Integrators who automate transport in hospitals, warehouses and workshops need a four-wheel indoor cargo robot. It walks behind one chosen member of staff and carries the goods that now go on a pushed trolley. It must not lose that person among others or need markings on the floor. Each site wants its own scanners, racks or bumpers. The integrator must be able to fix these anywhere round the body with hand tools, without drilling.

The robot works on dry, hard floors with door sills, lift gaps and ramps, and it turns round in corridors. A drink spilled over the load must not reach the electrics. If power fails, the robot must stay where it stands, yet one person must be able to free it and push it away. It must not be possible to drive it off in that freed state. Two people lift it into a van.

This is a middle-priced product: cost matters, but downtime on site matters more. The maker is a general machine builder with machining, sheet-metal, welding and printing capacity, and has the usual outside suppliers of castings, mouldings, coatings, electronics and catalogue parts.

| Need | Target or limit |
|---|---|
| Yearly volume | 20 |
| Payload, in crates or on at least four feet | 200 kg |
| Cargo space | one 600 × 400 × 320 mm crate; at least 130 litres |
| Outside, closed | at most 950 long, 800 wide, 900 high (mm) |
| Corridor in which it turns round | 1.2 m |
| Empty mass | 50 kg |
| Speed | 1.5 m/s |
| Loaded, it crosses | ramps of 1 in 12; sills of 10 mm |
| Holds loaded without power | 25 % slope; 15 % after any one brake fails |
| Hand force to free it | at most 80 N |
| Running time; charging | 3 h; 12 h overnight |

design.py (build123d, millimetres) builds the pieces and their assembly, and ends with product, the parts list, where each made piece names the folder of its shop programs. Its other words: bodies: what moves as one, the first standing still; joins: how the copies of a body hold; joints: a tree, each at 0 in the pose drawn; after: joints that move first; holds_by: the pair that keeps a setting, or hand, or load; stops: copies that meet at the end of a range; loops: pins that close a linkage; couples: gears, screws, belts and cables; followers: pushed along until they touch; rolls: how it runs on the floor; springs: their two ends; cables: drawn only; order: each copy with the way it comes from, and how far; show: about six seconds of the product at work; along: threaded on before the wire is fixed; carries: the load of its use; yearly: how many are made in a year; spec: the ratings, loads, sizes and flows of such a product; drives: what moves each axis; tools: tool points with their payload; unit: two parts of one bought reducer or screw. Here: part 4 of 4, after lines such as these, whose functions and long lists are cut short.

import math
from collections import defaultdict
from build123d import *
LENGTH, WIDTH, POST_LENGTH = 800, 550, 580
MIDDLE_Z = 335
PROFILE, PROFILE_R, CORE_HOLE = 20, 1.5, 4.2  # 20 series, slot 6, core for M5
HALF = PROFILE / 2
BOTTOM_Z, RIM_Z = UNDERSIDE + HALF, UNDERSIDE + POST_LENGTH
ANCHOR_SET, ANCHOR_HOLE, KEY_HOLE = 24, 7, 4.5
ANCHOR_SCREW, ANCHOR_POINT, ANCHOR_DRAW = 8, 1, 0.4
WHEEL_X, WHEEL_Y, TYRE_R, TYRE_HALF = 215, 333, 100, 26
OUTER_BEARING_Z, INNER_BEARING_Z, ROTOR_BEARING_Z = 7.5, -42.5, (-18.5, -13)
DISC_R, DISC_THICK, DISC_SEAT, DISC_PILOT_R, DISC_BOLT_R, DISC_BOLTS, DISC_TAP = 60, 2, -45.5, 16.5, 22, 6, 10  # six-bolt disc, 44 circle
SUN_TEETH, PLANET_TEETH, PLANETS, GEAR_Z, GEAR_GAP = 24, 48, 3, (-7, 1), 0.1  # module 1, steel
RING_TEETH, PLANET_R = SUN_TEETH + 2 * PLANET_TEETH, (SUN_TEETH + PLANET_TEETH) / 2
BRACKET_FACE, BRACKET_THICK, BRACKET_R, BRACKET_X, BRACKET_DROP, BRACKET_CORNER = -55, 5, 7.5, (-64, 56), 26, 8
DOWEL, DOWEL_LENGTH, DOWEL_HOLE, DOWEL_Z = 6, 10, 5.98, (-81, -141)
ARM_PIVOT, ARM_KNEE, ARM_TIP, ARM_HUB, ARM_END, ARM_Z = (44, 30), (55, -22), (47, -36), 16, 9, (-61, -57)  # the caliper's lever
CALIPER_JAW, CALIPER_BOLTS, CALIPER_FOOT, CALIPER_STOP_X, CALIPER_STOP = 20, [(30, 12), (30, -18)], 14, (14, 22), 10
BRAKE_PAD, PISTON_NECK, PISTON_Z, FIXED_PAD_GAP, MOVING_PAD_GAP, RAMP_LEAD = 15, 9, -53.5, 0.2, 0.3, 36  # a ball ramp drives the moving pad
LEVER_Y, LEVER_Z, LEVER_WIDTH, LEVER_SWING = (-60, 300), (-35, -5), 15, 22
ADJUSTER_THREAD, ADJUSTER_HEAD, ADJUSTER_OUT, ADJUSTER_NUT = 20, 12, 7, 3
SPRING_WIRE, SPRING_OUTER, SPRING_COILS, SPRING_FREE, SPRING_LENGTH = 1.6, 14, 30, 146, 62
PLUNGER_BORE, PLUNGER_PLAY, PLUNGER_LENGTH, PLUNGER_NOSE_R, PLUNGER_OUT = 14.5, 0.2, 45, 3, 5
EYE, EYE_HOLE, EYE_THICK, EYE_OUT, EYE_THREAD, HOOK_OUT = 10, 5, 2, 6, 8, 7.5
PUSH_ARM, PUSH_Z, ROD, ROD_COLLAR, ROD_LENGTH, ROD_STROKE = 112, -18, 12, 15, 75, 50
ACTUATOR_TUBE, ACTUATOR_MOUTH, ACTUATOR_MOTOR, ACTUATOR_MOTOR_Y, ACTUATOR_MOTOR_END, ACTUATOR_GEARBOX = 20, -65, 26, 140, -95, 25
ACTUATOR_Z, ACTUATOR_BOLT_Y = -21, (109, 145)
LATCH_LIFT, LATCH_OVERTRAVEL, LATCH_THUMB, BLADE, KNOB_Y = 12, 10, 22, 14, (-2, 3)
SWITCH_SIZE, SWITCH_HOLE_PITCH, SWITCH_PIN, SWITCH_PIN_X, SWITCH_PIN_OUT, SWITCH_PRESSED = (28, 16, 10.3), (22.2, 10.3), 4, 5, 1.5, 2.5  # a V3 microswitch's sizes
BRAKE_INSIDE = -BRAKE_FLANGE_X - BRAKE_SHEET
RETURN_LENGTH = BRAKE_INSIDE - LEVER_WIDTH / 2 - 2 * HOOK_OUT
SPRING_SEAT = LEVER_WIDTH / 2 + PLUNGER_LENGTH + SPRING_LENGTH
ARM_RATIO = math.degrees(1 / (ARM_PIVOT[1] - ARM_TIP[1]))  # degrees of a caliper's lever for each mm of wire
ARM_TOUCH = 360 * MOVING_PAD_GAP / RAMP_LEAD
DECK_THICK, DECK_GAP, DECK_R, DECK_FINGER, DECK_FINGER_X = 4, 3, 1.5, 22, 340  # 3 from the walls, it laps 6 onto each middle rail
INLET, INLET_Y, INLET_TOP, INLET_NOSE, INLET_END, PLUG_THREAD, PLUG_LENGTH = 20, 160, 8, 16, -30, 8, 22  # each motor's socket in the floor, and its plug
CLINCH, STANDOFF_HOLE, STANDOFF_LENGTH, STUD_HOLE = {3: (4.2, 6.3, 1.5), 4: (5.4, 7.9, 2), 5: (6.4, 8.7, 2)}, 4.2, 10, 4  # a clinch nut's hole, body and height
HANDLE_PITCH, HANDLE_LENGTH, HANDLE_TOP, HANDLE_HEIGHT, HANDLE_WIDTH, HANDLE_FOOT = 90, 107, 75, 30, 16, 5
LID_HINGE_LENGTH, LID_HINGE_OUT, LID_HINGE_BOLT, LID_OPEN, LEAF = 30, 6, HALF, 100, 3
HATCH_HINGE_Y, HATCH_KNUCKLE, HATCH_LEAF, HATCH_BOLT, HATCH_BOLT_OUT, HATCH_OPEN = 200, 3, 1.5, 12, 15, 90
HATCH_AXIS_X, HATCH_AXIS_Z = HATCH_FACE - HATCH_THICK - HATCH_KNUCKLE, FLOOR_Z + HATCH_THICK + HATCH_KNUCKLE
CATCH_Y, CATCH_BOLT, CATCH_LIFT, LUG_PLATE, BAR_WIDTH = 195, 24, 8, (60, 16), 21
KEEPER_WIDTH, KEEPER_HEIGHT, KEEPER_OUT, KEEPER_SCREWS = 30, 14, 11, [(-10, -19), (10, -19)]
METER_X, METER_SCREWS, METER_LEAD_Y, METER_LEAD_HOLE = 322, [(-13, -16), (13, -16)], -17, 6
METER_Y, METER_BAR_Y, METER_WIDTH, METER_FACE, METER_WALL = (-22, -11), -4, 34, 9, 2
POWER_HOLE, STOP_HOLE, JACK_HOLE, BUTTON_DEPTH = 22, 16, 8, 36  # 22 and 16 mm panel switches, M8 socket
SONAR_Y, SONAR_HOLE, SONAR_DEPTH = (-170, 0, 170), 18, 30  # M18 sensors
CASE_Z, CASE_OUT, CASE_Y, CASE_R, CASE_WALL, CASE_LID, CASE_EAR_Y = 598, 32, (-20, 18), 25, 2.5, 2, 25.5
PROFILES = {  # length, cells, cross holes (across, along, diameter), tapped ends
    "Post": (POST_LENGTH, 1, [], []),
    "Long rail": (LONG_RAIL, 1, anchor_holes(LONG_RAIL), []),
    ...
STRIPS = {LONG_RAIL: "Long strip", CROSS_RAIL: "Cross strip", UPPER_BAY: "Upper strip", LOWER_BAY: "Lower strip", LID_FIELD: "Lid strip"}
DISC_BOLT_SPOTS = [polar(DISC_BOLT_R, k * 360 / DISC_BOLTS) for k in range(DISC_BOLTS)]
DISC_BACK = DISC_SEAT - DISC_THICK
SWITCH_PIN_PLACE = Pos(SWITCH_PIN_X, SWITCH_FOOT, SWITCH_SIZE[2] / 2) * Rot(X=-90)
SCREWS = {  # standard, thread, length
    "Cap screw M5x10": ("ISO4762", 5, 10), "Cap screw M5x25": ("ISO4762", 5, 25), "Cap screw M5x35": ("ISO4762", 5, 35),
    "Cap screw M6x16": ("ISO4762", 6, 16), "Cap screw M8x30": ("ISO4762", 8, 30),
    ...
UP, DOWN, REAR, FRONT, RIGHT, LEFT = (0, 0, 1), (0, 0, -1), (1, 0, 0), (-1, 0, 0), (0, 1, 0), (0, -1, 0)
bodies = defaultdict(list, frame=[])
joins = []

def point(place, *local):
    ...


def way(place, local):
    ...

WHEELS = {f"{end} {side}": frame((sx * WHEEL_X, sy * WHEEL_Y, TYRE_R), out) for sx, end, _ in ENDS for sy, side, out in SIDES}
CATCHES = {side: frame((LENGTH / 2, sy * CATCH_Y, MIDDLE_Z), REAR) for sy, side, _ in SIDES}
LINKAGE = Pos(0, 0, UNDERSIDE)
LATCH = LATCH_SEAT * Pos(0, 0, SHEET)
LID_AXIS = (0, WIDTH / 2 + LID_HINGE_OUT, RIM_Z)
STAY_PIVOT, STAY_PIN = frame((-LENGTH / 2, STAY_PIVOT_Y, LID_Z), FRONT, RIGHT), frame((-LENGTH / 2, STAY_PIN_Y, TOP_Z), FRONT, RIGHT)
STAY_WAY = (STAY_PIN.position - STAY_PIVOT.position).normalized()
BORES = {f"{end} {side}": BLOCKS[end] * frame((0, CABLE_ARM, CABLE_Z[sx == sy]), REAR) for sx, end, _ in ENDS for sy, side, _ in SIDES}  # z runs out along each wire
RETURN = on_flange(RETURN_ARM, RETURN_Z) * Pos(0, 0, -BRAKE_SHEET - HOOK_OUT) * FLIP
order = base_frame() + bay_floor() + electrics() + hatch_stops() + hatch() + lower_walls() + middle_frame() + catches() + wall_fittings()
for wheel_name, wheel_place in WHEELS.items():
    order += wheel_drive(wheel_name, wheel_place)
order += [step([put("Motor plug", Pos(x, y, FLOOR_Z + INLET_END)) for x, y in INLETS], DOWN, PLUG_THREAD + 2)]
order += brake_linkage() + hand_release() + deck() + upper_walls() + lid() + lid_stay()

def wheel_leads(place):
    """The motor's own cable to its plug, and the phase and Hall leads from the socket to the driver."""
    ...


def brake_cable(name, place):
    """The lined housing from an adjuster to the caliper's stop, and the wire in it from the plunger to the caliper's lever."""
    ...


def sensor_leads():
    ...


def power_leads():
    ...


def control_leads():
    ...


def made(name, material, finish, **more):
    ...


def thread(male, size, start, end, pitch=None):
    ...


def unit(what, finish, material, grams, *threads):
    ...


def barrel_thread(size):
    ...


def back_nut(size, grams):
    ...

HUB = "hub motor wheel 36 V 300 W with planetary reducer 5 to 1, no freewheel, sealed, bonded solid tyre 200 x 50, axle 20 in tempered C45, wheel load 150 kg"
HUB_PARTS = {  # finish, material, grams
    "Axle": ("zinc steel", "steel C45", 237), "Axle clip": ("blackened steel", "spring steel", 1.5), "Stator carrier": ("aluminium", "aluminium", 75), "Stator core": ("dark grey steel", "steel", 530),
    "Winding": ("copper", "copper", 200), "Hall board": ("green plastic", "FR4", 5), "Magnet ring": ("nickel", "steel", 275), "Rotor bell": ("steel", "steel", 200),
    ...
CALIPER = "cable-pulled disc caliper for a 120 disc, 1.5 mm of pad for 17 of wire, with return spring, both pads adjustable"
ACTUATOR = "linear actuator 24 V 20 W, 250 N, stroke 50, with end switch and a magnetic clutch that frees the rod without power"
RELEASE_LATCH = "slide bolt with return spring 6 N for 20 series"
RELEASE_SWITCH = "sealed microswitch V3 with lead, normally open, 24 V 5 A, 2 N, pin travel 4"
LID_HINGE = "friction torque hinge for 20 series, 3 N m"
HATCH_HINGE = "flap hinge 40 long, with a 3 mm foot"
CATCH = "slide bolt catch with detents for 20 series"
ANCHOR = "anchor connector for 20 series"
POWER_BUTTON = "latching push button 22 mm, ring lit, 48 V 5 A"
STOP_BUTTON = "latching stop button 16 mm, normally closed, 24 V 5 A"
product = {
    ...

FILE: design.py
    "pieces": dict([
        # The profile is bought anodised, so its sawn ends and drilled holes are bare
        *[made(name, "aluminium 6063-T6", "#1d1d20 anodised") for name in PROFILES],
        *[made(name, "TPE", "black plastic") for name in STRIPS.values()],
        *[made(name, "PP", "black plastic", flexible=True) for name in ("Hatch stop", "Hatch lip", "Slot cover")],
        *[made(f"{name} panel", "aluminium 5052-H32", "#2b2b2c paint") for name in ("Side", "End", "Lid", "Bay", "Control", "Front")],
        *[made(name, "aluminium 5052-H32", "aluminium") for name in ("Floor", "Deck", "Battery tray", "Battery strap", "Battery retainer", "Brake frame", "Switch plate")],
        *[made(name, "aluminium 6061-T6", "aluminium") for name in ("Axle block", "Axle cap", "Hinge block", "Brake lever", "Spring block", "Pull grip")],
        *[made(name, "PA12", "black plastic") for name in ("Keeper", "Pull base", "Meter holder", "Anchor case", "Anchor lid")],
        *[made(name, "foam", "dark grey foam") for name in ("Battery pad", "Retainer pad", "Deck gasket")],
        made("Controller board", "FR4", "green plastic"),  # it is lacquered once it has been tested; no step says so
        made("Hatch", "aluminium 5052-H32", "#2b2b2c paint"),
        made("Wheel bracket", "structural steel S355", "#4f4e4b paint"),
        made("Lever gate", "structural steel S355", "zinc steel"),
        made("Lever buffer", "rubber NBR", "black rubber"),
        made("Lid stay", "acetal (POM)", "black plastic"),
        made("Stay bush", "stainless steel 303", "stainless steel"),
        made("Backing plate", "mild steel S235", "zinc steel"),
        *[made(name, "brass C360", "brass") for name in ("Pivot bush", "Brake plunger")],
        *[made(name, "spring steel", "zinc steel") for name in ("Brake spring", "Return spring")],
    ]) | {
        name: {"bought": f"{standard} {'' if standard == 'TAPPING' else 'M'}{size}x{length}", "finish": "blackened steel"}
        for name, (standard, size, length) in SCREWS.items()
    } | {
        name: unit(HUB, *details) for name, details in HUB_PARTS.items()
    } | {
        f"Slot nut M{size}": unit(f"spring-ball slot nut M{size} for slot 6", "zinc steel", "steel", 2.5, thread(False, size, (0, 0, -0.2), (0, 0, -5.2))) for size in (4, 5)
    } | {
        "Anchor pin": unit(ANCHOR, "zinc steel", "steel", 4),
        "Anchor barrel": unit(ANCHOR, "zinc steel", "steel", 4, thread(False, 4, (0, HALF, ANCHOR_SET), (0, CORE_HOLE / 2, ANCHOR_SET))),
        "Anchor screw": unit("cone-point set screw ISO4027 M4x8", "zinc steel", "steel", 0.6, thread(True, 4, (0, 0, 0), (0, 0, 1.8 - ANCHOR_SCREW))),
        "Clinch nut": {"bought": "CLINCH M4"},
        "Pivot nut": {"bought": "CLINCH M5"},
        "Switch nut": {"bought": "CLINCH M3"},
        "Dowel": {"bought": f"ISO2338 {DOWEL}x{DOWEL_LENGTH}"},
        "Adjuster nut": {"bought": "ISO4035 M6"},
        "Standoff": {"bought": f"STANDOFF M3x{STANDOFF_LENGTH}"},
        "Stud": {"bought": "STUD M4x10", "finish": "#2b2b2c paint"},  # pressed in bare, then coated with the hatch, its thread masked
        "Hinge nut": {"bought": "ISO10511 M4"},
        "Grommet": unit("split rubber grommet 3.5 x 16 x 2", "black rubber", "rubber", 1.5),
        "Deck plug": unit("rubber blanking plug 22 x 4", "black rubber", "rubber", 2),
        "Motor socket": unit("sealed panel socket M20 for a motor, 3 x 30 A and 6 signal pins", "black plastic", "PA6", 22,
                             thread(True, INLET, (0, 0, 0), (0, 0, INLET_TOP), 1.5), thread(True, INLET_NOSE, (0, 0, INLET_END), (0, 0, INLET_END + PLUG_THREAD + 2), 1)),
        "Motor socket nut": unit("lock nut M20x1.5", "black plastic", "PA6", 2, thread(False, INLET, (0, 0, 0), (0, 0, 5), 1.5)),
        "Motor plug": unit("sealed screw-lock plug M16, 3 x 30 A and 6 signal pins", "black plastic", "PA6", 14, thread(False, INLET_NOSE, (0, 0, PLUG_THREAD), (0, 0, 0), 1)),
        "Hub cover": unit(HUB, "#1d1d20 paint", "aluminium", 190, *[thread(False, 5, (x, y, DISC_SEAT), (x, y, DISC_SEAT + DISC_TAP)) for x, y in DISC_BOLT_SPOTS]),
        "Brake disc": unit("scooter brake disc 120 x 2, six holes on 44", "stainless steel", "stainless steel", 120),
        "Brake caliper": unit(CALIPER, "aluminium", "aluminium", 80, *[thread(False, 5, (x, y, BRACKET_FACE), (x, y, DISC_BACK - 1)) for x, y in CALIPER_BOLTS]),
        "Caliper lever": unit(CALIPER, "blackened steel", "steel", 35),
        "Brake actuator": unit(ACTUATOR, "dark grey paint", "aluminium", 380,
                               *[thread(False, 4, (-BRAKE_INSIDE, y, ACTUATOR_Z), (8 - BRAKE_INSIDE, y, ACTUATOR_Z)) for y in ACTUATOR_BOLT_Y]),
        "Actuator rod": unit(ACTUATOR, "stainless steel", "stainless steel", 70),
        "Spring eye": unit("spring anchor with eye, M4x8", "zinc steel", "steel", 2.5, thread(True, 4, (0, 0, 0), (0, 0, -EYE_THREAD))),
        "Cable adjuster": unit("Bowden cable adjuster M6x20", "nickel", "brass", 10, thread(True, 6, (0, 0, 0), (0, 0, -ADJUSTER_THREAD))),
        "Release latch": unit(RELEASE_LATCH, "black paint", "zinc", 26),
        "Release bolt": unit(RELEASE_LATCH, "chrome", "zinc", 18),
        "Release switch": unit(RELEASE_SWITCH, "black plastic", "PBT", 14),
        "Switch pin": unit(RELEASE_SWITCH, "red plastic", "acetal (POM)", 0.2),
        "Handle": unit("nylon bridge handle, 90 between holes", "black plastic", "PA6", 22),
        "Lid hinge base": unit(LID_HINGE, "black paint", "zinc", 25),
        "Lid hinge leaf": unit(LID_HINGE, "black paint", "zinc", 17),
        "Hatch hinge base": unit(HATCH_HINGE, "stainless steel", "stainless steel", 21),
        "Hatch hinge leaf": unit(HATCH_HINGE, "stainless steel", "stainless steel", 11),
        "Catch body": unit(CATCH, "black paint", "zinc", 26),
        "Catch bolt": unit(CATCH, "chrome", "zinc", 9),
        "Meter": unit("LED bar battery meter 5 V 0.1 W, with brass inserts", "white plastic", "ABS", 6, *[thread(False, 3, (x, y, METER_FACE), (x, y, METER_FACE - 5)) for x, y in METER_SCREWS]),
        "Anchor module": unit("ultra-wideband ranging module 5 V 0.5 W", "green plastic", "FR4", 3),
        "Power button": unit(POWER_BUTTON, "#14524a paint", "aluminium", 22, barrel_thread(POWER_HOLE)),
        "Power cap": unit(POWER_BUTTON, "stainless steel", "stainless steel", 4),
        "Power button nut": back_nut(POWER_HOLE, 5),
        "Stop button": unit(STOP_BUTTON, "stainless steel", "stainless steel", 16, barrel_thread(STOP_HOLE)),
        "Stop cap": unit(STOP_BUTTON, "#8e1f24 plastic", "PC", 1),
        "Stop button nut": back_nut(STOP_HOLE, 3),
        "Charge socket": {"bought": "JACK 5.5x2.1", "finish": "blackened steel"},
        "Charge socket nut": {"bought": "ISO4035 M8x1"},
        "Socket cap": unit("rubber cap with strap and snap-in stud for a 5.5 x 2.1 socket", "black rubber", "rubber", 0.8),
        "Sonar": unit("ultrasonic range sensor M18, 5 V 0.1 W", "black plastic", "PBT", 20, barrel_thread(SONAR_HOLE)),
        "Sonar nut": back_nut(SONAR_HOLE, 4),
        "Battery": unit("lithium-ion battery pack 36 V 20 Ah, with BMS protection, separate charge port, thermistor and webbing pull loop", "#2f62b5 plastic", "PVC", 4500),
        "Motor driver": unit("dual brushless motor driver 24 to 48 V, 2 x 15 A, 30 A peak, RS-485", "dark grey paint", "aluminium", 430),
        "Contactor": unit("DC contactor 100 A, coil 24 V 7 W", "black plastic", "PBT", 200),
        "Converter": unit("DC converter 36 V to 24 V 5 A, fused input, remote on and off", "aluminium", "aluminium", 200),
        "Distribution block": unit("two-pole distribution block 125 A", "grey plastic", "PA6", 120),
        "Fuse holder": unit("covered MIDI fuse holder with fuse 58 V 60 A", "black plastic", "PA6", 55),
        "Charge fuse": unit("covered blade fuse holder with fuse 58 V 3 A", "black plastic", "PA6", 15),
        "Tap fuse block": unit("two-way mini blade fuse block with fuses 58 V 5 A and 2 A", "black plastic", "PA6", 30),
        "Isolator": unit("battery isolator switch 48 V 100 A", "#b3261e plastic", "PA6", 150),
    },
    "bodies": bodies,
    # The screws of the discs, brackets, clamps, brake linkage and anchors have threadlocker; the M8 clamp screws take 10 N m and the through bolts 3. No join says so
    "joins": joins,
    "joints": [
        *[{"name": f"{name} wheel", "type": "hinge", "on": "frame", "moves": f"{name} wheel", "at": point(place, 0, 0, 0), "axis": LEFT} for name, place in WHEELS.items()],
        *[{"name": f"{name} rotor", "type": "hinge", "on": "frame", "moves": f"{name} rotor", "at": point(place, 0, 0, ROTOR_BEARING_Z[1]), "axis": LEFT}
          for name, place in WHEELS.items()],
        # The brakes are drawn released. Without power the rod runs back, the return spring takes the lever to its buffer, and each plunger follows until its own pads bite.
        # The lever then leaves a plunger room for 17 mm of wire, 1.5 at the pad: 3.5 mm closes the moving pad's gap, 2.3 bends the disc onto the fixed pad,
        # 2 is the give of wire, housing and caliper, and 9 is left for 0.8 of wear. The disc is drawn rigid, so these ranges end where a new pad meets it
        {"name": "brake", "type": "slide", "on": "frame", "moves": "actuator rod", "at": point(LINKAGE, ACTUATOR_MOUTH, PUSH_ARM, PUSH_Z), "axis": FRONT,
         "range": [0, ROD_STROKE]},
        {"name": "brake lever", "type": "hinge", "on": "frame", "moves": "brake lever", "at": point(LINKAGE, 0, 0, sum(LEVER_Z) / 2), "axis": UP, "range": [0, LEVER_SWING]},
        *[{"name": f"{name} plunger", "type": "slide", "on": "frame", "moves": f"{name} plunger", "at": point(bore, 0, 0, PLUNGER_LENGTH / 2), "axis": way(bore, DOWN),
           "range": [0, ARM_TOUCH / ARM_RATIO]} for name, bore in BORES.items()],
        *[{"name": f"{name} caliper", "type": "screw", "on": "frame", "moves": f"{name} caliper", "at": point(place, *ARM_PIVOT, BRACKET_FACE), "axis": way(place, DOWN),
           "pitch": -RAMP_LEAD, "range": [0, ARM_TOUCH]} for name, place in WHEELS.items()],
        {"name": "release bolt", "type": "slide", "on": "frame", "moves": "release bolt", "at": point(LATCH, 0, 0, 6), "axis": DOWN, "range": [0, LATCH_LIFT],
         "holds_by": ["Release latch-1", "Release bolt-1"]},
        {"name": "switch pin", "type": "slide", "on": "frame", "moves": "switch pin", "at": point(LATCH * SWITCH_PIN_PLACE, 0, 0, SWITCH_PIN / 2), "axis": DOWN,
         "range": [0, SWITCH_PRESSED]},
        # The three hinges give 9 N m against the lid's 11: it stays put above 35 degrees, and below that sinks shut. Fully open it leans past centre
        {"name": "lid", "type": "hinge", "on": "frame", "moves": "lid", "at": LID_AXIS, "axis": FRONT, "range": [0, LID_OPEN],
         "holds_by": ["Lid hinge base-1", "Lid hinge leaf-1"]},
        {"name": "stay", "type": "hinge", "on": "lid", "moves": "stay", "at": point(STAY_PIVOT, 0, 0, 2), "axis": FRONT},
        *[{"name": f"{side} bolt", "type": "slide", "on": "frame", "moves": f"{side} bolt", "at": point(place, 0, 0, 6), "axis": UP, "range": [0, CATCH_LIFT],
           "holds_by": [f"Catch body-{k}", f"Catch bolt-{k}"]} for k, (side, place) in enumerate(CATCHES.items(), 1)],
        # Shut, the two bolts hold the hatch; open, it lies on the bottom rail.
        {"name": "hatch", "type": "hinge", "on": "frame", "moves": "hatch", "at": [HATCH_AXIS_X, 0, HATCH_AXIS_Z], "axis": RIGHT, "range": [0, HATCH_OPEN],
         "after": {"left bolt": CATCH_LIFT, "right bolt": CATCH_LIFT}, "holds_by": "hand"},
    ],
    "couples": [
        *[{"follows": f"{name} rotor", "drive": f"{name} wheel", "ratio": -RING_TEETH / SUN_TEETH, "between": [f"Rotor bell-{k}", f"Ring gear-{k}"], "unit": True}
          for k, name in enumerate(WHEELS, 1)],
        *[{"follows": f"{name} caliper", "drive": f"{name} plunger", "ratio": ARM_RATIO, "cable": True} for name in WHEELS],
    ],
    "followers": [
        {"joint": "brake lever", "between": ["Brake lever-1", "Actuator rod-1"], "toward": 1},
        *[{"joint": f"{name} plunger", "between": [f"Brake plunger-{k}", "Brake lever-1"], "toward": 1} for k, name in enumerate(BORES, 1)],
        {"joint": "switch pin", "between": ["Switch pin-1", "Release bolt-1"], "toward": 1},
    ],
    "springs": [
        *[{"copy": f"Brake spring-{k}", "from": [f"{name} plunger", point(bore, 0, 0, SPRING_SEAT - SPRING_LENGTH)], "to": ["frame", point(bore, 0, 0, SPRING_SEAT)]}
          for k, (name, bore) in enumerate(BORES.items(), 1)],
        {"copy": "Return spring-1", "from": ["frame", point(RETURN, 0, 0, 0)], "to": ["brake lever", point(RETURN, 0, 0, RETURN_LENGTH)]},
    ],
    "loops": [{"between": ["stay", "frame"], "type": "slot", "at": point(STAY_PIN, 0, 0, 2), "axis": FRONT, "along": list(STAY_WAY)}],
    "stops": [
        {"joint": "lid", "at": 0, "between": ["Lid rail-1", "Post-1"]},  # it lies on all four posts and top rails
        {"joint": "lid", "at": LID_OPEN, "between": ["Lid stay-1", "Stay bush-2"]},
        {"joint": "hatch", "at": 0, "between": ["Hatch-1", "Hatch stop-1"]},
        {"joint": "hatch", "at": HATCH_OPEN, "between": ["Hatch-1", "Cross rail-2"]},
        *[{"joint": f"{side} bolt", "at": at, "between": [f"Catch bolt-{k}", f"Catch body-{k}"]} for k, side in enumerate(CATCHES, 1) for at in (0, CATCH_LIFT)],
        *[{"joint": "release bolt", "at": at, "between": ["Release bolt-1", "Release latch-1"]} for at in (0, LATCH_LIFT)],
        *[{"joint": "brake", "at": at, "between": ["Actuator rod-1", "Brake actuator-1"]} for at in (0, ROD_STROKE)],
        {"joint": "brake lever", "at": LEVER_SWING, "between": ["Brake lever-1", "Lever buffer-1"]},
        {"joint": "switch pin", "at": SWITCH_PRESSED, "between": ["Switch pin-1", "Release switch-1"]},
    ],
    # Geared 5 to 1, 1.75 N m an ampere at the wheel; 860 degrees a second is 1.5 m/s. Spinning on the spot with 200 kg on concrete takes 28 N m a wheel.
    # The motors do the service braking. The drivers change speed by 1.5 m/s2 at most, since the loaded robot would pitch at 4.2.
    "drives": [*[{"joint": f"{name} wheel", "by": [f"Stator core-{k}", f"Magnet ring-{k}"], "rated": 20, "peak": 50, "speed": 860, "brake": True}
                 for k, name in enumerate(WHEELS, 1)],
               {"joint": "brake", "by": ["Brake actuator-1", "Actuator rod-1"], "rated": 250, "peak": 300, "speed": 18}],
    "rolls": {"along": FRONT, "wheels": [[f"{name} wheel", f"Tyre-{k}"] for k, name in enumerate(WHEELS, 1)]},
    "tools": [{"on": "Deck-1", "at": [0, 0, MIDDLE_Z + HALF + DECK_THICK], "payload_kg": 200}],
    "carries": [{"on": ["Deck-1"], "newtons": 1962}],
    # Rails:  36 V, 60 A peak  battery, XT90 plug, 60 A fuse, isolator, contactor, distribution block; 10 mm2 leads, 2 x 4 mm2 to each driver
    #         36 V taps        from the contactor's two studs to the tap fuse block: 5 A for converter and precharge, 2 A for the precharge's return
    #         24 V, 5 A        converter, switched on by the power button; to the controller board
    #         24 V coils       from the board through the stop button: contactor 0.3 A, also through the release switch; brake actuator 0.9 A; precharge relay
    #         5 V, 1 A         the board's regulator: controller, anchors, sonars, meter
    #         3.3 V            its second regulator: bus, watchdog, inertial sensor
    #         42 V, 2 A        charge socket, blocking diode on the board, 3 A fuse, the battery's charge port. Its minus is a net of its own, so the pack's
    #                          management board can break it. The socket is dead without a charger; with one, an optocoupler keeps the contactor open and the brakes on.
    # Motors: the two of each side on that side's driver, 11.5 A rated and 29 A peak, by 3 x 1.5 mm2 in the motor's cable, its plug and the floor's socket.
    # Encoders: each Hall board, with its thermistor, to its driver by six thin cores of the same cable.  Drivers: RS-485 from the board,
    # with a TVS array at each socket, and 100 ohms in each bus ground, so that no motor current returns that way.
    # Brake actuator, release switch, anchors, sonars and meter: each to its own socket on the board. Only sockets with the same pin-out take the same plug.
    # The stop button, or the watchdog, drops the contactor and the brakes: the drives are cut and the wheels held.
    # Each lead ends in a plug or ring terminal, and those in the bay are laced together with ties; neither is drawn
    # Each brake wire has its nipple in a plunger and is pinched at the caliper's lever; its adjuster sets the pad's gap, and has no part in its force.
    "cables": [*[cable for name, place in WHEELS.items() for cable in wheel_leads(place) + brake_cable(name, place)], *sensor_leads(), *power_leads(), *control_leads()],
    # Each anchor's cone screw is only started when it is put in, and is driven home once its rail stands in place
    # The leads and brake cables are laid, plugged in and tried after the brake linkage, while the bay is still open; no step says so
    "order": order,
    "show": [
        {"move": {"roll": 700}, "seconds": 1.5},
        {"move": {"brake": ROD_STROKE}, "seconds": 0.3},
        {"move": {"lid": LID_OPEN}, "seconds": 1},
        {"move": {"lid": 0, "left bolt": CATCH_LIFT, "right bolt": CATCH_LIFT}, "seconds": 0.8},
        {"move": {"hatch": HATCH_OPEN}, "seconds": 0.7},
        {"move": {"hatch": 0}, "seconds": 0.6},
        {"move": {"left bolt": 0, "right bolt": 0, "brake": 0}, "seconds": 0.5},
        {"move": {"roll": 0}, "seconds": 1.5},
    ],
    "spec": {"size": [LENGTH + CASE_OUT + KEEPER_OUT, 2 * (WHEEL_Y + TYRE_HALF), RIM_Z + PROFILE + HANDLE_HEIGHT], "grams": 50000, "volts": 36, "watts": 1200, "run_hours": 3},
}
